**Hand-over after the visit to the building-services inspectors**

They survey culverts, ventilation ducts, ceiling voids and plant rooms where nobody can crawl. They want a small quadcopter with guarded propellers, flown by hand over a live picture, that carries a lamp and an action camera. The film is turned into a measurable 3D survey afterwards, so it must be evenly lit and steady.

What they need:

- **Size:** ready to fly, within 190 mm long, 175 mm wide and 105 mm high, to pass their access hatches.
- **Mass:** 280 g at most, with battery and camera.
- **Payload:** their stripped 4K camera module, 30 g when cased. It takes 5 V and 4 W. Its board is about 57 x 40 mm with one lower corner cut away. Its view must be adjustable from level to at least 15 degrees up.
- **Flight:** 4.8 minutes (0.08 h) a battery, at 90 W on average. Their chargers take 14.8 V packs.
- **Knocks:** it will touch walls. It must fly on after meeting a flat wall at 1 m/s, nose or side first.
- **Light:** the places are completely dark. The lamp must look after itself when the craft stands still with it on.
- **Surroundings:** dry and dusty, with no rain or standing water.
- **Service:** batteries are changed on site without tools. A broken propeller must come off without dismantling the guard.

We expect 200 a year. Parts and labour should stay under 450 euros, without the camera module.

The maker is a small electronics workshop. There is no money for moulds, and one person assembles each craft with hand tools.

---

## What the hatch, the wall and the battery demand

At the 280 g limit, a 1 m/s knock carries 0.5 x 0.28 x 1² = 0.14 J. The guard has to absorb that before a wall reaches a blade.

The flight needs 90 W x 0.08 h = 7.2 Wh, or 0.49 Ah at 14.8 V. I use three quarters of a pack, which gives 650 mAh. That pack weighs 68 g and measures 70 x 30 x 18 mm.

I start from a mass budget of 225 g. I also want thrust of at least twice the weight, for draughts and climbing out.

## Fitting four rotors into 175 mm

| Question | Option | Outcome |
|---|---|---|
| Propeller | 3 inch | With the same clearances the rings span 178 mm: too wide |
| | 2 inch | Induced power rises by 2.5/2, or 25 %: flight time suffers |
| | **2.5 inch** | 153 mm over the rings |
| Guard | Cage all round | A ball round a 155 mm craft breaks the 105 mm height limit |
| | Printed ducts, 22 mm high, 1.2 mm wall | π x 69 x 22 x 1.2 mm³ is 7.3 g each, 29 g in all |
| | **Second ring plate on posts** | 12 g of plate and 5 g of posts |
| Motors | Standing on the lower plate | The guard then carries thrust and leads, and can't come off alone |
| | **Hanging under the upper plate** | One plate carries everything; the lower one is only a guard |

The rotors stand at ±39 mm. Each ring is 68 mm inside and 75 mm outside, so a flat wall stops at least 5.7 mm from the blade tips, until the guard bends. The plates are 22 mm apart and the propellers turn between them. The sides stay open, so a bolt or pipe end thinner than 22 mm can still reach a blade. That saves mass but stays open: the inspectors must be asked whether they meet such ends, which would call for bars between the posts. A finger fits too, so the flight board must be set to keep the motors dead after a battery is plugged in, until the pilot has turned the arming switch off and on again. That setting isn't in the model yet.

## One plate that carries everything

The upper plate combines rings, arms, deck and a bow at the nose. The bow stands 4 mm ahead of the lamp's cover and 2 mm ahead of its screw heads.

Each arm is 8 x 2 mm. At full throttle a rotor gives about 2.1 N (estimate), 33 mm from the deck's front edge: 2.1 x 33 / (8 x 2²/6) = 13 MPa, even if the rings help nothing. Knocks govern the plate, not thrust.

Carbon laminate would be lighter and stronger. Glass-epoxy is what an electronics workshop already cuts for circuit boards, so the cost aim decides for it. I estimate that a guard arc bears 90 N and 0.17 J, against the 0.14 J needed. But an evenly springing arc then bends 2 x 170 N mm / 90 N = 3.8 mm, and the posts stand about 2.3 mm from the blade tips. Their travel must be worked out before release, and the lower ring stiffened if they reach. The bow needs its own sum: the lamp's seat props it, so it yields less and takes more force. Both then have to be tested.

## Thrust, torque and current

The weight is 0.251 x 9.81 = 2.5 N, so a rotor carries 0.6 N on average. Four rotors at 2.1 N give 3.4 times the weight. Held level, the front pair carries 60 % and reaches its limit first, at 4.2 / 0.6 / 2.5 = 2.8 times.

The 1404 motors turn 4,000 rpm a volt, which is 2.4 mN m an ampere. A propeller's torque follows its thrust, so hover takes 18 x 0.6 / 2.1 = 5 mN m.

| | Motor current, each | Torque | Motor allows |
|---|---|---|---|
| Hover | 2.1 A | 5 mN m | 12 mN m rated |
| Full throttle | 7.3 A | 18 mN m | 24 mN m peak |

Drive is direct, on the motor's own two ball bearings. Full throttle is for bursts only: it exceeds the motors' rating, and about 30 A in all is the XT30 plug's burst rating (15 A continuous).

## Boards above and between the blades

Three boards hang under the deck on a 25.5 mm square. The drive board is 44 x 40 mm and lies above the blades. The flight board floats in silicone grommets to keep vibration from its gyro. The video transmitter lies at blade height; at 30.5 mm square it clears the tips by about 3 mm. Standoffs of 5 mm leave 3 mm over the motor sockets, room enough for the 1.2 mm battery straps.

## A nose that sees and lights

The pilot gets a separate 14 mm camera, so flying doesn't depend on the recording. It looks through a notch between two lamp pods, which puts light on both sides of its view.

Four LEDs and their driver take about 6.7 W. A silicone pad leads their heat into a finned aluminium housing, and a thermistor dims them in still air.

The action camera stands behind on a fork, with an M3 bolt and two rubber washers as a friction clamp. At 20 degrees its weight asks for 0.03 x 9.81 x 26.5 x sin 20° = 2.7 mN m; I estimate that the clamp holds 100. In a 90 N knock the craft slows at 90/0.25 = 360 m/s², and the camera pulls with 11 N, or 290 mN m. The clamp then slips until a tooth meets its stop. The pilot may have to set the view again; whether tooth and fork hold is part of the knock test.

## Pieces for 200 a year

A 5,000 euro mould would add 25 euros to each craft in its first year, so nothing is moulded to order.

| Piece | Material | Process | What it asks of the shape |
|---|---|---|---|
| Upper and lower plate | FR4, 2 mm | Drilled and routed | Flat; 1.2 mm corner radii |
| Drive, flight and lamp board | FR4 | Etched, reflowed | Sockets at the edges, or at the lamp board's back |
| Lamp housing | Aluminium 6061-T6 | Milled, anodised | Pocket from the front, fins from the back |
| Lens ring | Aluminium 6061-T6 | Turned, anodised | All round one axis |
| Lamp cover | Polycarbonate, 1.5 mm | Routed | Flat |
| Nose mount, antenna holder, aerial hanger | PETG | Printed | A flat foot |
| Camera front and back | PETG | Printed | Lug along the layers |
| Heat pad; battery pad | Silicone; EPDM | Cut from sheet | Flat |

Motors, propellers, posts, radios, pilot camera, antennas, plugs and straps are bought. PETG is stiff and cheap to print; a rubbery plastic would take knocks better.

## Leads kept out of the blades

Motor leads run under the arms, each set in a tie. The nose lead lies under the spine. The power leads drop through a slot in the deck, with a tie beneath it, so a pull on the plug ends at the plate and not at the solder. The flight board's four sockets have 10, 8, 5 and 4 ways, so their plugs can't be swapped.

## Building and mending it

1. Screw motors, nose mount, antenna holder, aerial hanger and lamp to the upper plate.
2. Build the board stack downwards and plug in its leads.
3. Fit posts and lower plate. No lead is fast to it.
4. Fit both cameras, then the propellers through the 68 mm rings.
5. Strap on the battery.

A propeller comes off with two screws from below.

## Check against the brief

| Target | Verdict |
|---|---|
| 190 x 175 x 105 mm | Met: 171 x 155 x 93 mm, at any camera tilt |
| 280 g | Met by estimate: about 251 g, which is 26 g over my own budget |
| 30 g camera, 5 V, 4 W | Met: the 5 V supply gives 2 A, and all its loads take 1.12 A |
| View to 15 degrees up | Met: 0 to 20 degrees |
| 4.8 minutes at 90 W, 14.8 V | To be tested; on paper it takes 75 % of the pack |
| Flat wall at 1 m/s | Not shown: posts may reach the blades; to be worked out, then tested |
| Evenly lit, steady film in full darkness; lamp safe in still air | To be tested |
| Dry, dusty places | To be tested: motors and boards are open, and nothing is sealed |
| Battery change without tools | Met: two straps and a plug |
| Propeller change through the guard | Met: blades reach 31.7 mm from the axis, and the lower ring's post bosses leave 32.6 mm |
| 450 euros | Not costed: parts and labour have still to be priced; served by FR4 plates, printed parts, bought motors and no moulds |

Trade-offs, the last two still open:

- The centre of mass lies about 7.5 mm ahead of the rotors' centre, so the front pair carries 60 %. Sliding the battery 7 mm aft recovers only 68/251 x 7 = 2 mm.
- The action camera is the highest point and meets a ceiling first. It needs a hoop over it, for which 12 mm of height is left.
- There is no main fuse, since a blown one would stop the motors in flight. A short in the power leads could thus start a fire; the inspectors must say whether they take that risk.

The drive board may reach 185 °C at full load by estimate. It must be measured on the first craft. Common FR4 softens from about 130 °C and the battery lies just above, so from 100 °C the flight board must lower the throttle of all four motors together, though never below hover. It can read the temperature over the drive board's telemetry wire, but this limit has yet to be programmed. Long climbs may then lose thrust, and the first craft must also show whether the battery stays below 60 °C.

design.py (build123d, millimetres) builds the pieces and their assembly, and ends with product, the parts list, where each made piece names the folder of its shop programs. Its other words: bodies: what moves as one, the first standing still; joins: how the copies of a body hold; joints: a tree, each at 0 in the pose drawn; holds_by: the pair that keeps a setting, or hand, or load; stops: copies that meet at the end of a range; cables: drawn only; order: each copy with the way it comes from, and how far; show: about six seconds of the product at work; in_place: wound, tied or threaded where it sits; yearly: how many are made in a year; spec: the ratings, loads, sizes and flows of such a product; drives: what moves each axis; tools: tool points with their payload; balances: it walks, flies, swims or balances. Part 1 of 2:

FILE: design.py
"""Guarded 2.5 inch inspection quadcopter. The nose points to -x, the left side to -y."""

import functools
import math

from build123d import *


UP = (Align.CENTER, Align.CENTER, Align.MIN)
DOWN = (Align.CENTER, Align.CENTER, Align.MAX)
SIDES = (-1, 1)

# Screws: ISO 4762 (head diameter, head height, key), and the holes for M2
CAP_HEAD = (3.8, 2, 1.5)
M2, M2_CORE, M2_CLEAR, M2_SINK = 2, 1.6, 2.2, 4.5
WASHER = (5, 0.3)
INSERT_D, INSERT_L, INSERT_BOSS_D, INSERT_BOSS_H = 3, 3, 5.8, 5
PRINTED_PLAY = 0.3  # of a screw in a printed hole
SQUEEZE = 0.2  # of the 1 mm heat pad and friction washers, when fitted

# Frame
ROTOR_AT = 39  # 110 mm motor diagonal
RING_IN, RING_OUT = 34, 37.5
LOWER_T, UPPER_T, GAP = 2, 2, 22
LOWER_Z = CAP_HEAD[1]
POST_Z = LOWER_Z + LOWER_T
UPPER_Z = POST_Z + GAP
DECK_Z = UPPER_Z + UPPER_T
POST_D, POST_TAP, POST_CHAMFER = 3.5, 6, 0.2
KNURL_L, KNURL_GROOVES, KNURL_DEPTH = 10, 12, 0.15
POST_CIRCLE = (RING_IN + RING_OUT) / 2
END_POST_ANGLE, SIDE_POST_ANGLE = -15, 96  # about the rotor, from the fore-and-aft line
POST_BOSS_R, WAIST_L, CORNER_R = 3.1, 11, 1.2
MOTOR_PAD_D, ARM_W, SPOKE_W, CLIP_HOLE_D = 15, 8, 3, 4.5
DECK_FRONT, DECK_REAR, DECK_W = -16, 41, 41
WING_FRONT, WING_W, WING_R = 21, 49, 3.5  # the deck's wider rear, which leads the rear arms' load round the strap slots
SPINE_W, TAIL_END = 20, 68
DECK_WINDOWS = ((-87, 7, 22), (-73.5, 6, 10), (-21, 10, 10), (0, 16, 16), (25.5, 18, 16))  # x, length, width
LEAD_WINDOWS = ((-34.5, 7, 7), (-64, 7, 5))  # x, length, width
BUMPER_X, BUMPER_W, BUMPER_R = -94, 3.5, 8  # the bow that meets a wall before the lamp and the pilot camera do
SEAT_REAR = -77.5  # of the lamp's seat

# Motor: 1404 outrunner, four M2 on a 9 mm circle, 1.5 mm shaft end, two M2 for the propeller 5 mm apart
MOTOR_D, MOTOR_H, MOTOR_BOLTS, PROP_BOLTS = 18.5, 13.5, 9, 5
BASE_D, BASE_T, TUBE_D, LEAD_EXIT = 13.5, 2.5, 6.4, 10.5
SHAFT_D, SHAFT_END_D, SHAFT_END_L = 2, 1.5, 4
BEARING_D, BEARING_W, BEARING_Z = 5, 2.5, (1, 6.5)  # 2 x 5 x 2.5
RACE_D, BALL_D = 3.5, 0.8
STATOR_D, STATOR_H, STATOR_Z, TEETH, TOOTH_W = 14, 4, 4.5, 9, 1.3
MAGNETS, MAGNET_T, AIR_GAP = 12, 1.3, 0.2
FLUX_RING_Z, FLUX_RING_H, BELL_HUB_D, BELL_T = 3.2, 7, 8.5, 2.5
FLUX_RING_IN = STATOR_D / 2 + AIR_GAP + MAGNET_T
CLIP_T = 0.4

# Propeller: 2.5 x 2 inch, three blades; T-mount hub
BLADES, PROP_PITCH, HUB_D, HUB_H, HUB_PLAY = 3, 50, 9.6, 6, 0.05
BLADE_ROWS = ((3.5, 6.6, 2.8, 0), (5.5, 6.2, 1.7, 0.1), (8, 6.4, 1.2, 0.2), (13, 7.6, 1, 0.4), (18, 8.8, 0.9, 0.4), (23, 8.8, 0.8, 0.1), (27, 7.6, 0.7, -0.3), (30, 5.4, 0.5, -0.8), (31.6, 2.6, 0.3, -1.2))  # radius, chord, thickness, sweep
AEROFOIL = ((0.02, 0.39), (0.1, 0.78), (0.3, 1), (0.55, 0.82), (0.8, 0.43), (1, 0))  # shares of the chord and of the thickness
BLADE_Z, TRAILING_EDGE, BLADE_CAMBER, BLADE_STEEPEST = 3.5, 0.2, 0.04, 36
BLADE_ANGLES = (25, 70, 100, 20)

# Board stack, on the 25.5 mm square of flight controllers
STACK = 25.5
STANDOFF_AF, STANDOFF_L = 4, 5  # long enough to thread the straps between the deck and the motor sockets
SPACER_D, SPACER_L, SPACER_CHAMFER = 5, 3, 0.3
GROMMET_D, GROMMET_NECK, GROMMET_BORE, GROMMET_LIP = 5.5, 4, 3, 1.5  # lips of 1.7 mm, drawn as the spacers squeeze them when they meet the sleeve
DRIVE_X, DRIVE_W, DRIVE_T = (-22, 22), 40, 1.2
FLIGHT_X, FLIGHT_W, FLIGHT_T = (-22, 18), 34, 1
USB_X, USB_TAB_W = -25, 15  # the USB-C socket stands ahead of the plugs above it, so that an overmould of 12.35 x 6.5 goes home
BOARD_R, VIDEO_SIZE, VIDEO_T = 3.5, 30.5, 1
DRIVE_Z = UPPER_Z - STANDOFF_L - DRIVE_T
FLIGHT_Z = DRIVE_Z - SPACER_L - GROMMET_LIP - FLIGHT_T
VIDEO_Z = FLIGHT_Z - GROMMET_LIP - SPACER_L - VIDEO_T
MOUTH_INSET = 0.5  # sockets stand this far inside a board's edge
LINK_Y, NOSE_Y, VIDEO_Y, RADIO_Y = 7, -6.5, 4.5, -5
SUPPLY_PADS = ((19.5, -7.5), (19.5, -2.5))  # plus, minus
SUPPLY_HOLE, WIRE_HOLE = 1.7, 0.8
CAPACITOR_AT, CAPACITOR_D, CAPACITOR_L, CAPACITOR_PITCH = (20, 5), 8, 11.5, 3.5

# Connectors (width, depth, height): JST SH of 1 mm pitch, Molex Pico-Lock of 2 mm pitch
SH_DEPTH, SH_H = 4.25, 2.9
MOTOR_SOCKET = (16, 7.5, 2)
PLUG_GRIP, PLUG_TIGHT = 2, 0.03
LINK_WAYS, NOSE_WAYS, RADIO_WAYS, VIDEO_WAYS, LAMP_WAYS, CAMERA_WAYS = 10, 8, 5, 4, 4, 3  # the flight board's four sockets all differ, so that their plugs can't be swapped

# Lamp
LAMP_X, LAMP_W, LAMP_H, LAMP_R = -79, 52, 15, 2.6
NOTCH_W, NOTCH_FLOOR, LAMP_WALL, LAMP_FLOOR = 16, 5.4, 1, 4.5
LED_AT, LED_PITCH, LAMP_SCREW_AT = (19.6, 10.6), 4.4, (12.3, 10.5)
LAMP_FOOT_AT, LAMP_FOOT_TAP, LAMP_FOOT_DRILL = 11.5, 4, 5.5
FIN_GROOVES, FIN_GROOVE_W, FIN_DEPTH = (16, 19.5, 23), 2.2, 3
RELIEF_W = 17  # in the back, for the pilot camera's body
LAMP_SOCKET_AT, LAMP_SLOT, LAMP_SLOT_R = (19.5, 3.5), (7, 3.9), 1.1
LAMP_BOARD_T, HEAT_PAD_T, LAMP_PLAY, LAMP_LEAD_IN = 1.2, 1, 0.2, 0.3
COVER_T = 1.5
LAMP_BOARD_Z = LAMP_FLOOR + HEAT_PAD_T - SQUEEZE
LAMP_DEPTH = LAMP_BOARD_Z + LAMP_BOARD_T + SPACER_L

# Pilot camera: 14 mm nano size with M2 side threads; its lens stands level with the lamp's cover
PILOT_X, PILOT_Z, PILOT_SIZE = -73, 38.5, 14
PILOT_FRONT, PILOT_BACK, PILOT_LENS_D, PILOT_LENS_END = -6, 4, 9, -17
TILT_RANGE = 20

# Action camera, about its tilt axis
TILT_X, TILT_Z, LEAN = -47.5, 44, 5
CASE_W, CASE_BOTTOM, CASE_TOP, CASE_R, CASE_WALL = 60, 5, 48, 2, 1
CASE_STEP = (17, 17.5)  # the corner cut away at the lower right
CASE_FRONT, CASE_SEAM, CASE_BACK, HUMP_BACK = -9, -4, 1, 4.5
HUMP = ((-22, CASE_BOTTOM), (15, CASE_BOTTOM), (15, 18), (0, 18), (0, 45), (-22, 45))
VENTS, VENT_AT, VENT_PITCH, VENT_SIZE = 4, (-11, 34), 4.6, (14, 2)
CARD_AT, CARD_SIZE = (15.5, 29.5), (14, 16)
BUTTON_AT, BUTTON_SIZE, BUTTON_PROUD = (16, 41), (11, 2.4), 0.6
LENS_AT, LENS_RING_D, LENS_RING_H = (-18, 36), 19, 5
LENS_SPIGOT_D, LENS_SPIGOT_L, LENS_BORE, GLASS_D, GLASS_T, LENS_CHAMFER = 16, 1.5, 14, 16, 1, 0.4
GLASS_SEAT_D, GLASS_Z = GLASS_D + 0.2, LENS_RING_H - GLASS_T - 0.5
CORE_X, CORE_T, CORE_SOCKET_Z = -3, 1, 16
CASE_SCREW_INSET, CASE_BOSS_D, CASE_SCREW_SEAT = 3.2, 4.6, -0.5
LUG_W, LUG_R, TOOTH_R, STOP_GAP, TILT_BOLT_CLEAR = 8, 4.5, 8, 8, 3 + PRINTED_PLAY
FRICTION_WASHER = (3.2, 9, 1)  # bore, outside, thickness

# Nose mount
MOUNT_FRONT, MOUNT_REAR, MOUNT_FOOT_T, CHEEK_TOP, CHEEK_REAR = -78.5, -39.5, 1.5, 44.5, -66
CHEEK_T, CHEEK_PLAY, BED_W = 1.5, 0.15, 10  # the cheeks are thin enough to close on the pilot camera
CHEEK_WINDOW_X, CHEEK_WINDOW = -66.4, (6.2, 4)  # for the lamp's lead and its plug
FORK_BASE, FORK_HALF, EAR_FLANK, EAR_LEAD_IN = 15, 10, 30, 0.6
MOUNT_SCREWS = ((-60, -5.7), (-60, 5.7), (TILT_X, 0))  # a key reaches them between the lower plate's rings

# Antenna
ANTENNA_X, ANTENNA_LEAN, HOLDER_D, HOLDER_L = 58, 28, 7, 13.5
HOLDER_SCREW_AT = (2, 6)
HEAD_D, HEAD_L, STEM_D, STEM_BELOW = 14.5, 12.5, 3.6, 20

# Control receiver under the tail, and its T aerial across the open stern, midway between the plates
RECEIVER, RECEIVER_AT, RECEIVER_JACK, TAPE_T = (13, 11, 1), (46, -3.5), (1.5, 2.5), 1
DIPOLE_X, DIPOLE_L, DIPOLE_D, DIPOLE_HUB, DIPOLE_STEM_L = 70, 46, 2.4, (5, 8, 4.4), 6
DIPOLE_Z = POST_Z + GAP / 2
HANGER_W, HANGER_T, HANGER_FOOT_T = 8, 3.6, 2.5

# Battery: 4S 650 mAh, four cells on edge; straps of 15 mm
BATTERY, BATTERY_X, BATTERY_R, CELLS = (70, 30, 18), 9.5, 3, 4
PAD, PAD_X = (62, 19, 2), 9
BATTERY_Z = DECK_Z + PAD[2]
BATTERY_TOP = BATTERY_Z + BATTERY[2]
STRAP_W, STRAP_T, STRAP_X = 15, 1.2, (1.5, 23)
STRAP_SLOT, STRAP_SLOT_Y = (16.4, 2.4), 15.8
XT30 = (10.2, 5.2)  # AMASS XT30U, contacts 5 mm apart
XT30_PITCH, XT30_GRIP, XT30_NOSE, XT30_MALE_L, XT30_CUP, XT30_CUP_D = 5, 6, 6, 9, 2.5, 2.6
PLUG_SLOPE, SLEEVE, SLEEVE_L = 19, (10, 13), 29
PLUG_AT = (-7, -(BATTERY[1] + SLEEVE[0]) / 2 - STRAP_T, 51)
BALANCE_PLUG, BALANCE_X, BALANCE_PITCH = (7.5, 4, 12.5), -6.5, 2.5  # JST XH, five ways

# Leads
MOTOR_WIRE, POWER_WIRE, SIGNAL_WIRE, COAX = 1.4, 2.4, 0.7, 1.1
TIE_AT, SPINE_TIE_X, TIE_W, TIE_T, TIE_HEAD = 43.3, -29.5, 2.5, 0.8, (4.4, 3.4)
MOTOR_LEAD_BEND = 36  # along the arm, from the middle
POWER_SLOT_AT, POWER_PITCH, POWER_PLAY = (36, PLUG_AT[1]), 2.6, 0.4  # where the power leads pass through the deck
POWER_SLOT = (POWER_PITCH + POWER_WIRE + POWER_PLAY, POWER_WIRE + POWER_PLAY)


def polar(radius, angle):
    return radius * math.cos(math.radians(angle)), radius * math.sin(math.radians(angle))


def quartered(x, y):
    """A point and its three mirror images: front left, front right, rear right, rear left."""
    return [(-x, -y), (-x, y), (x, y), (x, -y)]


def ring_post(angle):
    return tuple(ROTOR_AT + v for v in polar(POST_CIRCLE, angle))


ROTORS = quartered(ROTOR_AT, ROTOR_AT)
END_POSTS, SIDE_POSTS = quartered(*ring_post(END_POST_ANGLE)), quartered(*ring_post(SIDE_POST_ANGLE))
POSTS = [*END_POSTS, *SIDE_POSTS, (0, -ROTOR_AT), (0, ROTOR_AT)]
STACK_HOLES = quartered(STACK / 2, STACK / 2)
MOTOR_HOLES = [(x + u, y + v) for x, y in ROTORS for u, v in (polar(MOTOR_BOLTS / 2, 90 * k) for k in range(4))]
LAMP_FEET = [(LAMP_X - LAMP_FLOOR / 2, s * LAMP_FOOT_AT) for s in SIDES]
HOLDER_SCREWS = [(ANTENNA_X + HOLDER_SCREW_AT[0], s * HOLDER_SCREW_AT[1]) for s in SIDES]
DECK_SCREWS = [*MOUNT_SCREWS, *LAMP_FEET, *HOLDER_SCREWS]
CASE_OUTLINE = ((-CASE_W / 2, CASE_BOTTOM), (CASE_STEP[0], CASE_BOTTOM), CASE_STEP, (CASE_W / 2, CASE_STEP[1]), (CASE_W / 2, CASE_TOP), (-CASE_W / 2, CASE_TOP))
CASE_SCREWS = [(s * (CASE_W / 2 - CASE_SCREW_INSET), z) for s, low in zip(SIDES, (CASE_BOTTOM, CASE_STEP[1])) for z in (low + CASE_SCREW_INSET, CASE_TOP - CASE_SCREW_INSET)]
LAMP_SCREWS = [(s * LAMP_SCREW_AT[0], LAMP_SCREW_AT[1]) for s in SIDES]
LEDS = [(side * LED_AT[0] + half * LED_PITCH / 2, LED_AT[1]) for side in SIDES for half in SIDES]
MOUNT_HALF = PILOT_SIZE / 2 + CHEEK_PLAY + CHEEK_T
SLOT_HALF = LUG_W / 2 + FRICTION_WASHER[2] - SQUEEZE


# ---------------------------------------------------------------- sketches and features that several pieces share

def strip(a, b, width):
    """A straight band from a to b."""
    along = Vector(b) - Vector(a)
    across = Vector(-along.Y, along.X).normalized() * width / 2
    return Face(Wire.make_polygon([Vector(a) - across, Vector(b) - across, Vector(b) + across, Vector(a) + across]))


def sharp_corners(sketch):
    """The vertices at which an outline turns abruptly."""
    ends = [(edge @ t, edge % t) for edge in sketch.edges() for t in (0, 1)]
    meeting = {vertex: [way for point, way in ends if (point - Vector(vertex)).length < 1e-5] for vertex in sketch.vertices()}
    return [vertex for vertex, (a, b) in meeting.items() if abs(a.dot(b)) < 0.9999]


def rounded(points, radii, inset=0):
    """A polygon with one radius for all corners or one for each, moved in by inset."""
    radii = radii if isinstance(radii, tuple) else (radii,) * len(points)
    with BuildSketch(mode=Mode.PRIVATE) as shape:
        Polygon(*points, align=None)
        for point, radius in zip(points, radii):
            fillet(shape.vertices().sort_by_distance((*point, 0))[0], radius)
        if inset:
            offset(amount=-inset)
    return shape.sketch


def turned(profile):
    """A solid of revolution about z from (radius, z) points."""
    with BuildPart(mode=Mode.PRIVATE) as solid:
        with BuildSketch(Plane.XZ):
            Polygon(*profile, align=None)
        revolve(axis=Axis.Z)
    return solid.part


def guard_rings():
    """Four rings, tied at their waists, with a boss for each post."""
    with BuildSketch(mode=Mode.PRIVATE) as rings:
        with Locations(*ROTORS):
            Circle(RING_OUT)
        with PolarLocations(ROTOR_AT, 4):
            Rectangle(WAIST_L, 2 * (ROTOR_AT - POST_CIRCLE))
        with Locations(*END_POSTS, *SIDE_POSTS):
            Circle(POST_BOSS_R)
        with Locations(*ROTORS):
            Circle(RING_IN, mode=Mode.SUBTRACT)
    return rings.sketch


# ---------------------------------------------------------------- frame

def bumper():
    """A bow from one front post to the other."""
    x, y = END_POSTS[1]
    with BuildSketch(mode=Mode.PRIVATE) as bow:
        with Locations((x, 0)):
            for inset, mode in ((0, Mode.ADD), (BUMPER_W, Mode.SUBTRACT)):
                RectangleRounded(2 * (x - BUMPER_X - inset), 2 * (y + POST_BOSS_R - inset), BUMPER_R - inset, mode=mode)
        split(bisect_by=Plane.YZ.offset(x), keep=Keep.BOTTOM)
    return bow.sketch


def upper_outline():
    with BuildSketch(mode=Mode.PRIVATE) as plate:
        add(guard_rings())
        with Locations(*ROTORS):
            Circle(MOTOR_PAD_D / 2)
        for rotor, end, side in zip(ROTORS, END_POSTS, SIDE_POSTS):
            add(strip((0, 0), rotor, ARM_W))
            add(strip(rotor, end, SPOKE_W))
            add(strip(rotor, side, SPOKE_W))
        add(strip((DECK_FRONT, 0), (WING_FRONT + WING_R, 0), DECK_W))
        with Locations(((WING_FRONT + DECK_REAR) / 2, 0)):
            RectangleRounded(DECK_REAR - WING_FRONT, WING_W, WING_R)
        add(strip((LAMP_X, 0), (TAIL_END, 0), SPINE_W))
        # the lamp's seat also props the bumper
        add(bumper())
        add(strip((BUMPER_X, 0), (SEAT_REAR, 0), 2 * (LAMP_FOOT_AT + POST_BOSS_R)))
        for x, length, width in DECK_WINDOWS + LEAD_WINDOWS:
            with Locations((x, 0)):
                Rectangle(length, width, mode=Mode.SUBTRACT)
        fillet(sharp_corners(plate), CORNER_R)
        with Locations(*[(x, s * STRAP_SLOT_Y) for x in STRAP_X for s in SIDES]):
            SlotOverall(*STRAP_SLOT, mode=Mode.SUBTRACT)
        with Locations(POWER_SLOT_AT):
            SlotOverall(*POWER_SLOT, mode=Mode.SUBTRACT)
        with Locations((ANTENNA_X - UPPER_T / 2 * math.tan(math.radians(ANTENNA_LEAN)), 0)):
            SlotOverall(STEM_D + 3, STEM_D + 1, mode=Mode.SUBTRACT)
    return plate.sketch


def make_upper_plate():
    """Rings, spokes, arms, deck and bumper in one plate."""
    with BuildPart() as plate:
        extrude(upper_outline(), amount=UPPER_T)
        with Locations((0, 0, UPPER_T)):
            with Locations(*POSTS, *MOTOR_HOLES, *DECK_SCREWS):
                Hole(M2_CLEAR / 2)
            with Locations(*ROTORS):
                Hole(CLIP_HOLE_D / 2)
            with Locations(*STACK_HOLES):
                CounterSinkHole(M2_CLEAR / 2, M2_SINK / 2, counter_sink_angle=90)
    return plate.part


def lower_outline():
    with BuildSketch(mode=Mode.PRIVATE) as plate:
        add(guard_rings())
        with Locations(*END_POSTS, *SIDE_POSTS):
            Circle(POST_BOSS_R)
        fillet(sharp_corners(plate), CORNER_R)
    return plate.sketch


def make_lower_plate():
    """The lower guard, on which the craft lands."""
    with BuildPart() as plate:
        extrude(lower_outline(), amount=LOWER_T)
        with Locations(*POSTS):
            Hole(M2_CLEAR / 2)
    return plate.part


def make_post():
    """Round standoff; a knurl holds it while its screws are turned."""
    with BuildPart() as post:
        Cylinder(POST_D / 2, GAP, align=UP)
        chamfer(post.edges().filter_by(GeomType.CIRCLE), POST_CHAMFER)
        with Locations((0, 0, GAP / 2)), PolarLocations(POST_D / 2, KNURL_GROOVES, 180 / KNURL_GROOVES):
            Box(KNURL_DEPTH * math.sqrt(2), KNURL_DEPTH * math.sqrt(2), KNURL_L, rotation=(0, 0, 45), mode=Mode.SUBTRACT)
        with Locations(Rot(180, 0, 0), Pos(0, 0, GAP)):
            Hole(M2 / 2, POST_TAP)
    return post.part


def make_standoff():
    """Tapped right through: it locks a stack screw to the deck."""
    with BuildPart() as standoff:
        with BuildSketch():
            RegularPolygon(STANDOFF_AF / 2, 6, major_radius=False, rotation=30)
        extrude(amount=STANDOFF_L)
        Hole(M2 / 2)
    return standoff.part


def make_spacer():
    with BuildPart() as spacer:
        Cylinder(SPACER_D / 2, SPACER_L, align=UP)
        chamfer(spacer.edges().filter_by(GeomType.CIRCLE), SPACER_CHAMFER)
        Hole(M2_CLEAR / 2)
    return spacer.part


# ---------------------------------------------------------------- motor: z runs from the mounting face to the propeller, the leads leave along +x

def make_motor_base():
    top = BEARING_Z[1] + BEARING_W
    with BuildPart() as base:
        Cylinder(BASE_D / 2, BASE_T, align=UP)
        Box(LEAD_EXIT, 3 * MOTOR_WIRE + 1, BASE_T, align=(Align.MIN, Align.CENTER, Align.MIN))
        Cylinder(TUBE_D / 2, top, align=UP)
        Cylinder(TUBE_D / 2 + 0.4, STATOR_Z, align=UP)
        Hole(BEARING_D / 2 - 0.35)
        Cylinder(BEARING_D / 2, BEARING_Z[0] + BEARING_W, align=UP, mode=Mode.SUBTRACT)
        with Locations((0, 0, top)):
            Cylinder(BEARING_D / 2, BEARING_W, align=DOWN, mode=Mode.SUBTRACT)
        with PolarLocations(MOTOR_BOLTS / 2, 4, 45):
            Cylinder(M2 / 2, BASE_T, align=UP, mode=Mode.SUBTRACT)
    return base.part


def make_motor_stator():
    with BuildPart() as stator:
        with BuildSketch(Plane.XY.offset(STATOR_Z)):
            Circle(STATOR_D / 2)
            Circle(STATOR_D / 2 - 0.6, mode=Mode.SUBTRACT)
            with PolarLocations(STATOR_D / 2, TEETH, 180 / TEETH):
                Rectangle(2, 1, mode=Mode.SUBTRACT)
            with PolarLocations(STATOR_D / 4, TEETH):
                Rectangle(STATOR_D / 2 - 0.6, TOOTH_W)
            Circle(TUBE_D / 2 + 0.8)
            Circle(TUBE_D / 2, mode=Mode.SUBTRACT)
        extrude(amount=STATOR_H)
    return stator.part


def make_motor_winding():
    """Nine coils and the ring of links between them."""
    root, build = TUBE_D / 2 + 0.9, 0.7
    with BuildPart() as winding:
        with BuildSketch(*[Plane.YZ.rotated((0, 0, 360 * k / TEETH)).offset(root) for k in range(TEETH)]):
            with Locations((0, STATOR_Z + STATOR_H / 2)):
                RectangleRounded(TOOTH_W + 2 * build, STATOR_H + 3 * build, 1)
                Rectangle(TOOTH_W, STATOR_H, mode=Mode.SUBTRACT)
        extrude(amount=2.1)
        with BuildSketch(Plane.XY.offset(STATOR_Z - 0.8)):
            Circle(root + 0.4)
            Circle(root - 0.3, mode=Mode.SUBTRACT)
        extrude(amount=0.5)
    return winding.part


def make_bearing_outer_ring():
    """With its seven balls."""
    with BuildPart() as ring:
        Cylinder(BEARING_D / 2, BEARING_W, align=UP)
        Hole(RACE_D / 2 + 0.3)
        with Locations((0, 0, BEARING_W / 2)), PolarLocations(RACE_D / 2, 7, 10):
            Sphere(BALL_D / 2)
    return ring.part


def make_bearing_inner_ring():
    with BuildPart() as ring:
        Cylinder(RACE_D / 2 - 0.3, BEARING_W, align=UP)
        Hole(SHAFT_D / 2)
        with Locations((0, 0, BEARING_W / 2)):
            Torus(RACE_D / 2, BALL_D / 2 + 0.03, mode=Mode.SUBTRACT)
    return ring.part


def make_motor_shaft():
    groove, seat, end = SHAFT_END_D / 2, BEARING_Z[0], MOTOR_H + SHAFT_END_L
    with BuildPart() as shaft:
        add(turned([(0, 0.1), (SHAFT_D / 2, 0.1), (SHAFT_D / 2, seat - CLIP_T), (groove, seat - CLIP_T), (groove, seat), (SHAFT_D / 2, seat), (SHAFT_D / 2, MOTOR_H),
                    (SHAFT_END_D / 2, MOTOR_H), (SHAFT_END_D / 2, end - 0.3), (SHAFT_END_D / 2 - 0.3, end), (0, end)]))
    return shaft.part


def make_motor_clip():
    with BuildPart() as clip:
        with BuildSketch(Plane.XY.offset(BEARING_Z[0] - CLIP_T)):
            Circle(1.6)
            Circle(SHAFT_END_D / 2, mode=Mode.SUBTRACT)
            Rectangle(2, 1.2, align=(Align.MIN, Align.CENTER), mode=Mode.SUBTRACT)
        extrude(amount=CLIP_T)
    return clip.part


def make_motor_bell():
    rim, under, nose = FLUX_RING_Z + FLUX_RING_H, MOTOR_H - BELL_T, BEARING_Z[1] + BEARING_W
    with BuildPart() as bell:
        add(turned([(SHAFT_D / 2, nose), (RACE_D / 2 - 0.3, nose), (RACE_D / 2 - 0.3, under), (BELL_HUB_D / 2, under), (FLUX_RING_IN - 0.7, rim + 0.4), (FLUX_RING_IN - 0.7, rim - 1), (FLUX_RING_IN, rim - 1), (FLUX_RING_IN, rim),
                    (MOTOR_D / 2, rim), (MOTOR_D / 2, rim + 1), (BELL_HUB_D / 2, MOTOR_H - 0.7), (BELL_HUB_D / 2, MOTOR_H), (SHAFT_D / 2, MOTOR_H)]))
        with BuildSketch(Plane.XY.offset(rim)):
            with PolarLocations(6.1, 6):
                SlotOverall(4.8, 2.8, rotation=90)
        extrude(amount=MOTOR_H, mode=Mode.SUBTRACT)
        with Locations((0, 0, MOTOR_H)), GridLocations(0, PROP_BOLTS, 1, 2):
            Hole(M2 / 2, BELL_T)
    return bell.part


def make_motor_flux_ring():
    with BuildPart() as ring:
        with BuildSketch(Plane.XY.offset(FLUX_RING_Z)):
            Circle(MOTOR_D / 2)
            Circle(FLUX_RING_IN, mode=Mode.SUBTRACT)
        extrude(amount=FLUX_RING_H)
    return ring.part


def make_motor_magnet():
    with BuildPart() as magnet:
        with BuildSketch(Plane.XZ):
            with Locations((FLUX_RING_IN - MAGNET_T / 2, STATOR_Z + STATOR_H / 2)):
                Rectangle(MAGNET_T, STATOR_H + 0.5)
        revolve(axis=Axis.Z, revolution_arc=0.8 * 360 / MAGNETS)
    return magnet.part


# ---------------------------------------------------------------- propeller: z = 0 bears on the bell, and the air leaves toward +z

def blade_section(row):
    """A cambered aerofoil: round at the nose, thin at the trailing edge."""
    radius, chord, thick, sweep = row
    pitch = min(math.atan(PROP_PITCH / (2 * math.pi * radius)), math.radians(BLADE_STEEPEST))
    along, across = Vector(0, -math.cos(pitch), math.sin(pitch)), Vector(0, math.sin(pitch), math.cos(pitch))
    nose = Vector(radius, sweep, BLADE_Z) - along * chord / 2
    suction, pressure = ([nose + along * s * chord + across * (side * (full * thick + s ** 3 * TRAILING_EDGE) / 2 - BLADE_CAMBER * chord * 4 * s * (1 - s)) for s, full in AEROFOIL] for side in SIDES)
    skin = [*reversed(suction), nose, *pressure]
    return Face(Wire([Edge.make_spline(skin, parameters=list(range(len(skin)))), Edge.make_line(skin[-1], skin[0])]))


def make_propeller_cw():
    """Turns clockwise as seen from above. Each blade flares into the hub."""
    with BuildPart() as propeller:
        blade = loft([blade_section(row) for row in BLADE_ROWS], mode=Mode.PRIVATE)
        Cylinder(HUB_D / 2, HUB_H, align=UP, rotation=(0, 0, 180))
        with PolarLocations(0, BLADES):
            add(blade)
        Hole((SHAFT_END_D + HUB_PLAY) / 2)
        with GridLocations(0, PROP_BOLTS, 1, 2):
            Hole(M2_CLEAR / 2)
    return propeller.part


def make_propeller_ccw():
    with BuildPart() as propeller:
        add(mirror(make_propeller_cw(), about=Plane.XZ, mode=Mode.PRIVATE))
    return propeller.part


# ---------------------------------------------------------------- boards and what plugs into them

def stack_board(ends, width, thickness, hole):
    with BuildPart(mode=Mode.PRIVATE) as board:
        with BuildSketch():
            with Locations((sum(ends) / 2, 0)):
                RectangleRounded(ends[1] - ends[0], width, BOARD_R)
            with Locations(*STACK_HOLES):
                Circle(hole / 2, mode=Mode.SUBTRACT)
        extrude(amount=thickness)
    return board.part


def make_drive_board():
    """Four three-phase bridges, each with its controller and gate driver."""
    with BuildPart() as board:
        add(stack_board(DRIVE_X, DRIVE_W, DRIVE_T, M2_CLEAR))
        with Locations(*SUPPLY_PADS):
            Hole(SUPPLY_HOLE / 2)
        with Locations(CAPACITOR_AT), GridLocations(0, CAPACITOR_PITCH, 1, 2):
            Hole(WIRE_HOLE / 2)
    return board.part


def make_flight_board():
    """Processor, gyro, log memory, video overlay and regulators; it floats in four grommets."""
    with BuildPart() as board:
        add(stack_board(FLIGHT_X, FLIGHT_W, FLIGHT_T, GROMMET_NECK))
        with Locations((USB_X, 0)):
            Box(FLIGHT_X[0] - USB_X, USB_TAB_W, FLIGHT_T, align=(Align.MIN, Align.CENTER, Align.MIN))
        fillet(board.edges().filter_by(Axis.Z).filter_by(lambda e: e.center().X <= FLIGHT_X[0] and abs(e.center().Y) < USB_TAB_W / 2 + 0.1), 1)
    return board.part


def make_grommet():
    bore, neck, lip = GROMMET_BORE / 2, GROMMET_NECK / 2, GROMMET_D / 2
    half = [(bore, -GROMMET_LIP), (lip - 0.3, -GROMMET_LIP), (lip, 0.3 - GROMMET_LIP), (lip, 0), (neck, 0)]
    with BuildPart() as grommet:
        add(turned(half + [(r, FLIGHT_T - z) for r, z in reversed(half)]))
    return grommet.part


def make_grommet_sleeve():
    """Carries the stack's clamping force through a grommet, and so sets its squeeze."""
    with BuildPart() as sleeve:
        Cylinder(GROMMET_BORE / 2, FLIGHT_T + 2 * GROMMET_LIP, align=UP)
        Hole(M2_CLEAR / 2)
    return sleeve.part


def sh(ways):
    return ways + 2, SH_DEPTH, SH_H


def tongue(size, tight=0):
    """What a plug puts into its socket, with an off-centre key; the mouth is at x = 0 and faces +x."""
    width, depth, height = size
    with BuildPart(mode=Mode.PRIVATE) as part:
        with BuildSketch(Plane.YZ):
            with Locations((0, height / 2)):
                Rectangle(width - 1.4 + tight, height - 0.8)
            with Locations((width / 2 - 1.6, 0.4)):
                Rectangle(0.5, 0.8, mode=Mode.SUBTRACT)
        extrude(amount=1.25 - depth)
    return part.part


def make_socket(size):
    width, depth, height = size
    with BuildPart() as socket:
        Box(depth, width, height, align=(Align.MAX, Align.CENTER, Align.MIN))
        add(tongue(size), mode=Mode.SUBTRACT)
    return socket.part


def make_plug(size):
    width, _, height = size
    with BuildPart() as plug:
        add(tongue(size, PLUG_TIGHT))
        with Locations((0, 0, height / 2)):
            Box(PLUG_GRIP, width - 0.4, height - 0.2, align=(Align.MIN, Align.CENTER, Align.CENTER))
    return plug.part


def make_capacitor():
    """Lies against the drive board's edge; its two legs go up through the board, whose underside is z = 0."""
    start, drop = DRIVE_X[1] - CAPACITOR_AT[0] + 0.1, 1.5
    with BuildPart() as capacitor:
        with BuildSketch(Plane.YZ.offset(start)):
            with Locations((0, -drop)):
                Circle(CAPACITOR_D / 2)
        extrude(amount=CAPACITOR_L)
        fillet(capacitor.edges().filter_by(GeomType.CIRCLE), 0.6)
        for s in SIDES:
            with BuildLine():
                leg = FilletPolyline((0, s * CAPACITOR_PITCH / 2, DRIVE_T + 0.5), (0, s * CAPACITOR_PITCH / 2, -drop), (start + 1, s * CAPACITOR_PITCH / 2, -drop), radius=0.8)
            with BuildSketch(Plane(leg @ 0)):
                Circle(0.3)
            sweep()
    return capacitor.part


VIDEO_SOCKET = Pos(VIDEO_SIZE / 2, VIDEO_Y, 0) * Rot(180, 0, 0)
RECEIVER_SOCKET = Pos(-RECEIVER[0] / 2, 0, RECEIVER[2]) * Rot(0, 0, 180)
AERIAL_AT = (VIDEO_SIZE / 2 - 2.5, -0.5)


def make_video_transmitter():
    """Board with its screening can on top, and its socket and U.FL jack beneath."""
    with BuildPart() as unit:
        add(stack_board((-VIDEO_SIZE / 2, VIDEO_SIZE / 2), VIDEO_SIZE, VIDEO_T, M2_CLEAR))
        with BuildSketch(Plane.XY.offset(VIDEO_T)):
            RectangleRounded(18, 24, 1)
        extrude(amount=2.2)
        add(VIDEO_SOCKET * make_socket(sh(VIDEO_WAYS)))
        with Locations(AERIAL_AT):
            Cylinder(1, 1.2, align=DOWN)
    return unit.part


def make_aerial_plug():
    """U.FL, 50 ohms."""
    with BuildPart() as plug:
        Cylinder(1.4, 2, align=DOWN)
        with Locations((0, 0, -2)):
            Box(3.5, 1.6, 1.4, align=(Align.MIN, Align.CENTER, Align.MIN))
        Cylinder(1, 1.2, align=DOWN, mode=Mode.SUBTRACT)
    return plug.part


def make_receiver():
    """Board with its socket, radio chip and U.FL jack."""
    with BuildPart() as unit:
        with BuildSketch():
            RectangleRounded(*RECEIVER[:2], 1)
        extrude(amount=RECEIVER[2])
        add(RECEIVER_SOCKET * make_socket(sh(RADIO_WAYS)))
        with Locations((2.5, -2.5, RECEIVER[2])):
            Box(4, 4, 0.9, align=UP)
        with Locations((*RECEIVER_JACK, RECEIVER[2])):
            Cylinder(1, 1.2, align=UP)
    return unit.part


def make_receiver_tape():
    with BuildPart() as tape:
        with BuildSketch():
            RectangleRounded(*RECEIVER[:2], 1)
        extrude(amount=TAPE_T)
    return tape.part


def make_cable_tie(width, wire):
    """Round a band of the upper plate and the wires that lie under it; z = 0 is the plate's underside."""
    low = -wire - 0.4
    with BuildPart() as tie:
        with BuildSketch(Plane.YZ):
            with Locations((0, (UPPER_T + low) / 2)):
                RectangleRounded(width + 2 * TIE_T, UPPER_T - low + 2 * TIE_T, TIE_T)
                Rectangle(width, UPPER_T - low, mode=Mode.SUBTRACT)
        extrude(amount=TIE_W / 2, both=True)
        with BuildSketch(Plane.XY.offset(UPPER_T)):
            RectangleRounded(TIE_HEAD[0], TIE_HEAD[0], 1)
        extrude(amount=TIE_HEAD[1])
    return tie.part


def make_lead_tie():
    """Drawn tight round both power leads, under their slot: a pull on the plug ends at the deck, not at the solder."""
    with BuildPart() as tie:
        with BuildSketch():
            SlotOverall(*(size + 2 * TIE_T for size in POWER_SLOT))
            with Locations((POWER_SLOT[0] / 2, 0)):
                RectangleRounded(TIE_HEAD[1], TIE_HEAD[0], 1, align=(Align.MIN, Align.CENTER))
            SlotOverall(*POWER_SLOT, mode=Mode.SUBTRACT)
        extrude(amount=-TIE_W)
    return tie.part


# ---------------------------------------------------------------- lamp: x runs across, y up and z forward

def lamp_outline(inset=0):
    """Two pods, and the notch between them through which the pilot camera looks."""
    w, n = LAMP_W / 2, NOTCH_W / 2
    return rounded(((-w, 0), (w, 0), (w, LAMP_H), (n, LAMP_H), (n, NOTCH_FLOOR), (-n, NOTCH_FLOOR), (-n, LAMP_H), (-w, LAMP_H)), LAMP_R, inset)


def lamp_slot():
    """Through the housing's floor, for the socket on the board's back."""
    with BuildSketch(mode=Mode.PRIVATE) as slot:
        with Locations(LAMP_SOCKET_AT):
            RectangleRounded(*LAMP_SLOT, LAMP_SLOT_R)
    return slot.sketch


def make_lamp_housing():
    with BuildPart() as housing:
        extrude(lamp_outline(), amount=LAMP_DEPTH)
        with BuildSketch(Plane.XY.offset(LAMP_FLOOR)):
            add(lamp_outline(LAMP_WALL))
        extrude(amount=LAMP_DEPTH, mode=Mode.SUBTRACT)
        with Locations(*[(s * x, LAMP_H / 2) for x in FIN_GROOVES for s in SIDES]):
            Box(FIN_GROOVE_W, LAMP_H, FIN_DEPTH, align=UP, mode=Mode.SUBTRACT)
        with Locations((0, LAMP_H / 2)):
            Box(RELIEF_W, LAMP_H, FIN_DEPTH, align=UP, mode=Mode.SUBTRACT)
        with BuildSketch():
            add(lamp_slot())
            with Locations(*LAMP_SCREWS):
                Circle(M2 / 2)
        extrude(amount=LAMP_FLOOR, mode=Mode.SUBTRACT)
        chamfer([e for e in housing.edges().group_by(Axis.Z)[-1] if e not in housing.faces().sort_by(Axis.Z)[-1].outer_wire().edges()], LAMP_LEAD_IN)
        with Locations(*[Pos(s * LAMP_FOOT_AT, 0, LAMP_FLOOR / 2) * Rot(90, 0, 0) for s in SIDES]):
            Hole(M2 / 2, LAMP_FOOT_TAP)
            Hole(M2_CORE / 2, LAMP_FOOT_DRILL)
    return housing.part


def lamp_board_outline():
    return lamp_outline(LAMP_WALL + LAMP_PLAY)


def make_lamp_board():
    """Four power LEDs and their constant-current driver. Filled vias lead each LED's heat to the copper on the back."""
    with BuildPart() as board:
        extrude(lamp_board_outline(), amount=LAMP_BOARD_T)
        with Locations(*LAMP_SCREWS):
            Hole(M2_CLEAR / 2)
    return board.part


@functools.cache
def heat_pad_outline():
    with BuildSketch(mode=Mode.PRIVATE) as pad:
        add(lamp_board_outline())
        with Locations(*LAMP_SCREWS):
            Circle(M2_CLEAR / 2 + 0.2, mode=Mode.SUBTRACT)
        with Locations((LAMP_SOCKET_AT[0] - LAMP_SLOT[0] / 2, LAMP_SOCKET_AT[1] + LAMP_SLOT[1] / 2 + 0.8)):
            Rectangle(LAMP_W / 2, LAMP_H, align=(Align.MIN, Align.MAX), mode=Mode.SUBTRACT)
        fillet(sharp_corners(pad), 0.5)
    return pad.sketch


def make_heat_pad():
    """Insulates the lamp board's back and passes its heat to the housing."""
    with BuildPart() as pad:
        extrude(heat_pad_outline(), amount=HEAT_PAD_T)
    return pad.part


def make_lamp_cover():
    """A clear, tough window before the LEDs, whose own domes give the wide beam. Through two spacers, its screws also press the board onto the heat pad."""
    with BuildPart() as cover:
        extrude(lamp_outline(), amount=COVER_T)
        with Locations(*LAMP_SCREWS):
            Hole(M2_CLEAR / 2)
    return cover.part


# ---------------------------------------------------------------- nose mount and cameras

def make_nose_mount():
    """Cheeks for the pilot camera and a fork for the action camera, with the end stops of both. Its origin is on the deck, under the fork's axis."""
    front, rear, cheek_rear, pilot_x = (x - TILT_X for x in (MOUNT_FRONT, MOUNT_REAR, CHEEK_REAR, PILOT_X))
    axis_z, pilot_z, cheek_top = (z - DECK_Z for z in (TILT_Z, PILOT_Z, CHEEK_TOP))
    half, floor = PILOT_SIZE / 2, axis_z - LUG_R - 0.3
    with BuildPart() as mount:
        with BuildSketch():
            with Locations(((front + rear) / 2, 0)):
                RectangleRounded(rear - front, 2 * MOUNT_HALF, 1)
        extrude(amount=MOUNT_FOOT_T)
        # cheeks
        with BuildSketch(Plane.XZ.offset(MOUNT_HALF - CHEEK_T), Plane.XZ.offset(-MOUNT_HALF)):
            add(rounded(((front + 1, 0), (1 - FORK_BASE / 2, 0), (1 - FORK_BASE / 2, 8), (cheek_rear, cheek_top), (front + 1, cheek_top)), (0.2, 0.2, 1, 3, 3)))
        extrude(amount=CHEEK_T)
        # the bed between them, on which the pilot camera stops at both ends of its tilt
        with BuildSketch(Plane.XZ):
            with Locations((front + 1, 0)):
                Rectangle(pilot_x - front - 1 + PILOT_BACK - 1, pilot_z - half, align=(Align.MIN, Align.MIN))
            with Locations(Pos(pilot_x, pilot_z) * Rot(0, 0, -TILT_RANGE)):
                Rectangle(2 * PILOT_SIZE, PILOT_SIZE, mode=Mode.SUBTRACT)
            with Locations((pilot_x, pilot_z)):
                Circle(half + 0.4, mode=Mode.SUBTRACT)
        extrude(amount=BED_W / 2, both=True)
        # fork, with solid ears that widen to its base; the lug's tooth swings between the two walls of a pocket there
        base, (shoulder, rise) = FORK_BASE / 2, polar(LUG_R, EAR_FLANK)
        with BuildSketch(Plane.XZ):
            Polygon((-base, 0), (base, 0), (base, floor), (shoulder, axis_z + rise), (-shoulder, axis_z + rise), (-base, floor), align=None)
            with Locations((0, axis_z)):
                Circle(LUG_R)
        extrude(amount=FORK_HALF, both=True)
        with BuildSketch(Plane.XZ):
            with Locations((0, floor)):
                Rectangle(FORK_BASE, axis_z, align=(Align.CENTER, Align.MIN))
            with Locations((0, axis_z)):
                Rectangle(STOP_GAP, TOOTH_R + 0.4, align=(Align.CENTER, Align.MAX))
        extrude(amount=SLOT_HALF, both=True, mode=Mode.SUBTRACT)
        with BuildSketch(Plane.YZ):
            with Locations((0, axis_z + LUG_R - EAR_LEAD_IN)):
                Polygon((-SLOT_HALF, 0), (SLOT_HALF, 0), (SLOT_HALF + EAR_LEAD_IN, EAR_LEAD_IN), (-SLOT_HALF - EAR_LEAD_IN, EAR_LEAD_IN), align=None)
        extrude(amount=LUG_R, both=True, mode=Mode.SUBTRACT)
        with BuildSketch(Plane.XZ):
            with Locations((0, axis_z)):
                Circle(TILT_BOLT_CLEAR / 2)
            with Locations((pilot_x, pilot_z)):
                Circle((M2 + PRINTED_PLAY) / 2)
            with Locations((CHEEK_WINDOW_X - TILT_X, MOUNT_FOOT_T)):
                Rectangle(*CHEEK_WINDOW, align=(Align.CENTER, Align.MIN))
        extrude(amount=FORK_HALF, both=True, mode=Mode.SUBTRACT)
        with Locations(*[(x - TILT_X, y) for x, y in MOUNT_SCREWS]):
            Cylinder(INSERT_BOSS_D / 2, INSERT_BOSS_H, align=UP)
            Cylinder(INSERT_D / 2, INSERT_L + 1, align=UP, mode=Mode.SUBTRACT)
        x, length, width = LEAD_WINDOWS[1]
        with BuildSketch():
            with Locations((x - TILT_X, 0)):
                RectangleRounded(length, width, CORNER_R)
        extrude(amount=MOUNT_FOOT_T, mode=Mode.SUBTRACT)
    return mount.part


def make_friction_washer():
    bore, outside, thickness = FRICTION_WASHER
    with BuildPart() as washer:
        Cylinder(outside / 2, thickness, align=UP)
        Hole(bore / 2)
    return washer.part


PILOT_SOCKET = Pos(PILOT_BACK, 0, 0.5)
PILOT_THREAD = 3


def make_pilot_camera():
    with BuildPart() as camera:
        with BuildSketch(Plane.YZ.offset(PILOT_FRONT)):
            RectangleRounded(PILOT_SIZE, PILOT_SIZE, 1)
        extrude(amount=PILOT_BACK - PILOT_FRONT)
        r, length = PILOT_LENS_D / 2, PILOT_FRONT - PILOT_LENS_END
        with Locations(Pos(PILOT_FRONT, 0, 0) * Rot(0, -90, 0)):
            add(turned([(0, 0), (r + 0.7, 0), (r + 0.7, 2.5), (r - 1, 2.5), (r - 1, 5), (r, 5.5), (r, length - 0.4), (r - 0.4, length), (r - 1.2, length), (r - 1.5, length - 0.5), (0, length - 0.1)]))
        with Locations(*[Pos(0, s * PILOT_SIZE / 2, 0) * Rot(-90 * s, 0, 0) for s in SIDES]):
            Hole(M2 / 2, PILOT_THREAD + 0.5)
        add(PILOT_SOCKET * tongue(sh(CAMERA_WAYS)), mode=Mode.SUBTRACT)
    return camera.part


def case_layer(start, end, inset=0, outline=CASE_OUTLINE):
    """A slab of the camera's outline between two values of x."""
    with BuildPart(mode=Mode.PRIVATE) as layer:
        with BuildSketch(Plane.YZ.offset(start)):
            add(rounded(outline, CASE_R, inset))
        extrude(amount=end - start)
    return layer.part


CORE_SOCKET = Location(Plane((CORE_X, CASE_WALL + 0.3 - CASE_W / 2, CORE_SOCKET_Z), x_dir=(0, -1, 0), z_dir=(-1, 0, 0)))


def plug_opening():
    with BuildPart(mode=Mode.PRIVATE) as opening:
        with Locations((CORE_X - SH_H / 2, -CASE_W / 2, CORE_SOCKET_Z)):
            Box(SH_H + 0.6, 2 * CASE_WALL + 1, sh(CAMERA_WAYS)[0] + 0.6)
    return opening.part


def corner_bosses(x, diameter):
    """Four screw bosses, each run out into its corner of the case."""
    with BuildSketch(mode=Mode.PRIVATE) as bosses:
        for y, z in CASE_SCREWS:
            with Locations((y, z)):
                Circle(diameter / 2)
                Rectangle(diameter / 2, diameter / 2, align=(Align.MIN if y > 0 else Align.MAX, Align.MIN if z > LENS_AT[1] else Align.MAX))
    return Plane.YZ.offset(x) * bosses.sketch


def make_camera_front():
    with BuildPart() as shell:
        add(case_layer(CASE_FRONT, CASE_SEAM))
        chamfer(shell.edges().group_by(Axis.X)[0], 0.5)
        add(case_layer(CASE_FRONT + CASE_WALL, CASE_SEAM, CASE_WALL), mode=Mode.SUBTRACT)
        extrude(corner_bosses(CASE_SEAM, CASE_BOSS_D), amount=CASE_FRONT + CASE_WALL - CASE_SEAM)
        # the bosses go on past the seam, as pilots for the back
        with BuildSketch(Plane.YZ.offset(CASE_SEAM)):
            with Locations(*CASE_SCREWS):
                Circle(CASE_SCREW_INSET - CASE_WALL - 0.2)
        extrude(amount=CORE_X - CASE_SEAM)
        chamfer(shell.edges().group_by(Axis.X)[-1], 0.3)
        with Locations(*[Pos(CORE_X, y, z) * Rot(0, 90, 0) for y, z in CASE_SCREWS]):
            Hole(0.7, CORE_X - CASE_FRONT - CASE_WALL - 0.3)
        with Locations(Pos(CASE_FRONT, *LENS_AT) * Rot(0, 90, 0)):
            Cylinder(LENS_SPIGOT_D / 2 + 0.1, CASE_WALL, align=UP, mode=Mode.SUBTRACT)
        add(plug_opening(), mode=Mode.SUBTRACT)
    return shell.part

def make_camera_back():
    """With the hump over the heat sink, its vents, and the lug on which the camera tilts."""
    with BuildPart() as shell:
        add(case_layer(CASE_SEAM, CASE_BACK))
        add(case_layer(CASE_BACK, HUMP_BACK, outline=HUMP))
        chamfer(shell.edges().group_by(Axis.X)[-1], 0.5)
        with BuildSketch(Plane.XZ):
            # each flank of the tooth stands upright at its end of the tilt
            Circle(TOOTH_R)
            for tilt in (0, TILT_RANGE):
                Rectangle(STOP_GAP, 2 * TOOTH_R, rotation=tilt, align=(Align.CENTER, Align.MAX), mode=Mode.INTERSECT)
            Circle(LUG_R)
            with Locations((CASE_SEAM, 0)):
                Rectangle(HUMP_BACK - CASE_SEAM, CASE_BOTTOM + CASE_WALL, align=(Align.MIN, Align.MIN))
            Circle(TILT_BOLT_CLEAR / 2, mode=Mode.SUBTRACT)
        extrude(amount=LUG_W / 2, both=True)
        add(case_layer(CASE_SEAM, CASE_BACK - CASE_WALL, CASE_WALL), mode=Mode.SUBTRACT)
        add(case_layer(CASE_SEAM, HUMP_BACK - CASE_WALL, CASE_WALL, HUMP), mode=Mode.SUBTRACT)
        # a spine and a cross rib lead the lug's load into the hump's walls
        left, shelf = HUMP[0][0], HUMP[2][1]
        with BuildSketch(Plane.YZ.offset(CORE_X + CORE_T + 0.5)):
            with Locations((0, shelf)):
                Rectangle(LUG_W, shelf - CASE_BOTTOM, align=(Align.CENTER, Align.MAX))
                Rectangle(-left, CASE_WALL, align=(Align.MAX, Align.MAX))
        extrude(amount=HUMP_BACK - CASE_WALL - CORE_X - CORE_T - 0.5)
        extrude(corner_bosses(CORE_X + CORE_T, CASE_BOSS_D + 0.4), amount=CASE_BACK - CASE_WALL - CORE_X - CORE_T)
        with Locations(*[Pos(CASE_BACK, y, z) * Rot(0, 90, 0) for y, z in CASE_SCREWS]):
            CounterBoreHole(1, 1.8, CASE_BACK - CASE_SCREW_SEAT, CASE_BACK - CORE_X)
        with BuildSketch(Plane.YZ.offset(CASE_BACK - CASE_WALL)):
            with Locations(VENT_AT), GridLocations(0, VENT_PITCH, 1, VENTS):
                SlotOverall(*VENT_SIZE)
            with Locations(CARD_AT):
                RectangleRounded(*CARD_SIZE, 1)
            with Locations(BUTTON_AT):
                SlotOverall(*BUTTON_SIZE)
        extrude(amount=HUMP_BACK, mode=Mode.SUBTRACT)
        add(plug_opening(), mode=Mode.SUBTRACT)
    return shell.part


def make_lens_ring():
    """z = 0 bears on the case's front."""
    bore, seat, c = LENS_BORE / 2, GLASS_SEAT_D / 2, LENS_CHAMFER
    with BuildPart() as ring:
        add(turned([(bore, -LENS_SPIGOT_L), (LENS_SPIGOT_D / 2 - c, -LENS_SPIGOT_L), (LENS_SPIGOT_D / 2, c - LENS_SPIGOT_L), (LENS_SPIGOT_D / 2, 0), (LENS_RING_D / 2, 0), (LENS_RING_D / 2, LENS_RING_H - c),
                    (LENS_RING_D / 2 - c, LENS_RING_H), (seat + c, LENS_RING_H), (seat, LENS_RING_H - c), (seat, GLASS_Z), (bore, GLASS_Z)]))
    return ring.part


def make_lens_glass():
    with BuildPart() as glass:
        Cylinder(GLASS_D / 2, GLASS_T, align=UP)
    return glass.part


def make_camera_board():
    """The stripped camera's board, with its processor and its power socket."""
    with BuildPart() as board:
        add(case_layer(CORE_X, CORE_X + CORE_T, CASE_WALL + 0.3))
        with Locations(*[Pos(CORE_X, y, z) * Rot(0, 90, 0) for y, z in CASE_SCREWS]):
            Hole(1)
        with Locations((CORE_X, 8, 32), (CORE_X, 2, 14)):
            Box(1.4, 14, 12, align=(Align.MAX, Align.CENTER, Align.CENTER))
        add(CORE_SOCKET * make_socket(sh(CAMERA_WAYS)))
    return board.part


def make_camera_lens():
    with BuildPart() as lens:
        with BuildSketch(Plane.YZ.offset(CORE_X)):
            with Locations(LENS_AT):
                RectangleRounded(15, 15, 2.5)
        extrude(amount=-3.5)
        with Locations(Pos(CORE_X, *LENS_AT) * Rot(0, -90, 0)):
            add(turned([(0, 0), (5, 0), (5, 6), (6.3, 6.5), (6.3, 9), (5, 9), (4.5, 8.4), (0, 9.1)]))
    return lens.part


def make_camera_heat_sink():
    with BuildPart() as sink:
        with Locations((CORE_X + CORE_T, *VENT_AT)):
            Box(1, VENT_SIZE[0] + 2, VENTS * VENT_PITCH, align=(Align.MIN, Align.CENTER, Align.CENTER))
            with GridLocations(0, 3, 1, 6):
                Box(4.5, 1, VENTS * VENT_PITCH, align=(Align.MIN, Align.CENTER, Align.CENTER))
    return sink.part


def make_camera_card_socket():
    """The memory card's holder and the record key, which show in the back's two windows; the key stands proud, for a fingertip."""
    with BuildPart() as socket:
        with Locations((CORE_X + CORE_T, CARD_AT[0], CARD_AT[1] + 2.5)):
            Box(1.5, CARD_SIZE[0], CARD_SIZE[1] + 6, align=(Align.MIN, Align.CENTER, Align.CENTER))
        with BuildSketch(Plane.YZ.offset(CORE_X + CORE_T)):
            with Locations(CARD_AT):
                RectangleRounded(CARD_SIZE[0] - 1, CARD_SIZE[1] - 1, 0.6)
        extrude(amount=CASE_BACK - CORE_X - CORE_T)
        with BuildSketch(Plane.YZ.offset(CORE_X + CORE_T)):
            with Locations(BUTTON_AT):
                SlotOverall(BUTTON_SIZE[0] - 0.8, BUTTON_SIZE[1] - 0.8)
        extrude(amount=CASE_BACK + BUTTON_PROUD - CORE_X - CORE_T)
    return socket.part


# ---------------------------------------------------------------- video antenna and control aerial

def make_antenna_holder():
    with BuildPart() as holder:
        with Locations(Rot(0, ANTENNA_LEAN, 0) * Pos(0, 0, HOLDER_L)):
            Cylinder(HOLDER_D / 2, 2 * HOLDER_L, align=DOWN)
        split(bisect_by=Plane.XY)
        x, y = HOLDER_SCREW_AT
        with BuildSketch():
            with Locations((x, 0)):
                SlotCenterToCenter(2 * y, INSERT_BOSS_D, rotation=90)
        extrude(amount=INSERT_BOSS_H)
        with BuildSketch():
            RectangleRounded(12, 10, 3)
        extrude(amount=MOUNT_FOOT_T)
        with Locations((x, -y), (x, y)):
            Cylinder(INSERT_D / 2, INSERT_L + 1, align=UP, mode=Mode.SUBTRACT)
        with Locations(Rot(0, ANTENNA_LEAN, 0) * Pos(0, 0, HOLDER_L)):
            CounterSinkHole(STEM_D / 2 + 0.1, STEM_D / 2 + 0.6, counter_sink_angle=90)
    return holder.part


def make_antenna():
    """z = 0 is the underside of its head."""
    with BuildPart() as antenna:
        Cylinder(HEAD_D / 2, HEAD_L, align=UP)
        fillet(antenna.edges().filter_by(GeomType.CIRCLE), 1.5)
        Cylinder(STEM_D / 2, HOLDER_L + STEM_BELOW, align=DOWN)
        chamfer(antenna.edges().group_by(Axis.Z)[0], 0.6)
    return antenna.part


def make_aerial_hanger():
    """Hangs on the antenna holder's two screws. Its origin is on the plate's underside, between them."""
    back, drop, y = DIPOLE_X - DIPOLE_HUB[0] / 2 - HOLDER_SCREWS[0][0], UPPER_Z - DIPOLE_Z, HOLDER_SCREW_AT[1]
    with BuildPart() as hanger:
        with BuildSketch():
            SlotCenterToCenter(2 * y, INSERT_BOSS_D, rotation=90)
            Polygon((0, -y - 1), (back, -HANGER_W / 2), (back, HANGER_W / 2), (0, y + 1), align=None)
            with Locations((-INSERT_BOSS_D / 2, 0)):
                Circle(INSERT_BOSS_D / 2, mode=Mode.SUBTRACT)  # room for the video antenna's stem
            with GridLocations(0, 2 * y, 1, 2):
                Circle((M2 + PRINTED_PLAY) / 2, mode=Mode.SUBTRACT)
        extrude(amount=-HANGER_FOOT_T)
        with BuildSketch(Plane.YZ.offset(back)):
            Rectangle(HANGER_W, drop, align=(Align.CENTER, Align.MAX))
            with Locations((0, -drop)):
                Circle(HANGER_W / 2)
                Circle(STEM_D / 2 + 0.1, mode=Mode.SUBTRACT)
        extrude(amount=-HANGER_T)
        chamfer(hanger.edges().filter_by(Axis.Y).sort_by_distance((back - HANGER_T, 0, -HANGER_FOOT_T))[0], 1.5)
    return hanger.part


def make_control_aerial():
    """Two arms along y in a moulded hub; the coax leaves by the stem, toward -x."""
    with BuildPart() as aerial:
        Box(*DIPOLE_HUB)
        fillet(aerial.edges().filter_by(Axis.X), 1)
        Cylinder(DIPOLE_D / 2, DIPOLE_L, rotation=(90, 0, 0))
        with BuildSketch(Plane.YZ):
            Circle(STEM_D / 2)
        extrude(amount=-DIPOLE_HUB[0] / 2 - DIPOLE_STEM_L)
        chamfer(aerial.edges().group_by(Axis.X)[0], 0.6)
    return aerial.part


# ---------------------------------------------------------------- battery, straps and power plug

@functools.cache
def pad_outline():
    with BuildSketch(mode=Mode.PRIVATE) as pad:
        RectangleRounded(*PAD[:2], 3)
        with GridLocations(PAD[0] / 2 - 2, 0, 2, 1):
            RectangleRounded(PAD[0] / 2 - 7, PAD[1] - 9, 2, mode=Mode.SUBTRACT)
    return pad.sketch


def make_battery_pad():
    with BuildPart() as pad:
        extrude(pad_outline(), amount=PAD[2])
    return pad.part


def make_battery():
    """Four pouch cells in a shrunk wrap, from whose rear their ends stand out."""
    length, width, height = BATTERY
    bare = 2
    with BuildPart() as battery:
        with BuildSketch(Plane.YZ.offset(-length / 2)):
            RectangleRounded(width, height, BATTERY_R, align=(Align.CENTER, Align.MIN))
        extrude(amount=length - bare)
        fillet(battery.edges().group_by(Axis.X)[0], 2)
        chamfer(battery.edges().group_by(Axis.X)[-1], 0.4)
        with BuildSketch(Plane.YZ.offset(length / 2 - bare)):
            with Locations((0, height / 2)), GridLocations((width - 1) / CELLS, 0, CELLS, 1):
                RectangleRounded((width - 1) / CELLS - 0.6, height - 1.4, 2.4)
        extrude(amount=bare)
        fillet(battery.edges().group_by(Axis.X)[-1], 1.2)
    return battery.part


def band(points, width):
    """A side view of webbing that bows through three points."""
    with BuildSketch(mode=Mode.PRIVATE) as view:
        SlotArc(Edge.make_three_point_arc(*points), width)
    return view.sketch


def buckle():
    """The ring at the strap's far side, through which it doubles back."""
    with BuildPart(mode=Mode.PRIVATE) as ring:
        with BuildSketch(Plane.XZ.offset(-BATTERY[1] / 2 - STRAP_T + 0.2)):
            with Locations((0, BATTERY_TOP - 6)):
                RectangleRounded(STRAP_W + 3.5, 7, 2)
                RectangleRounded(STRAP_W + 0.5, 3.5, 1, mode=Mode.SUBTRACT)
        extrude(amount=-1.8)
    return ring.part
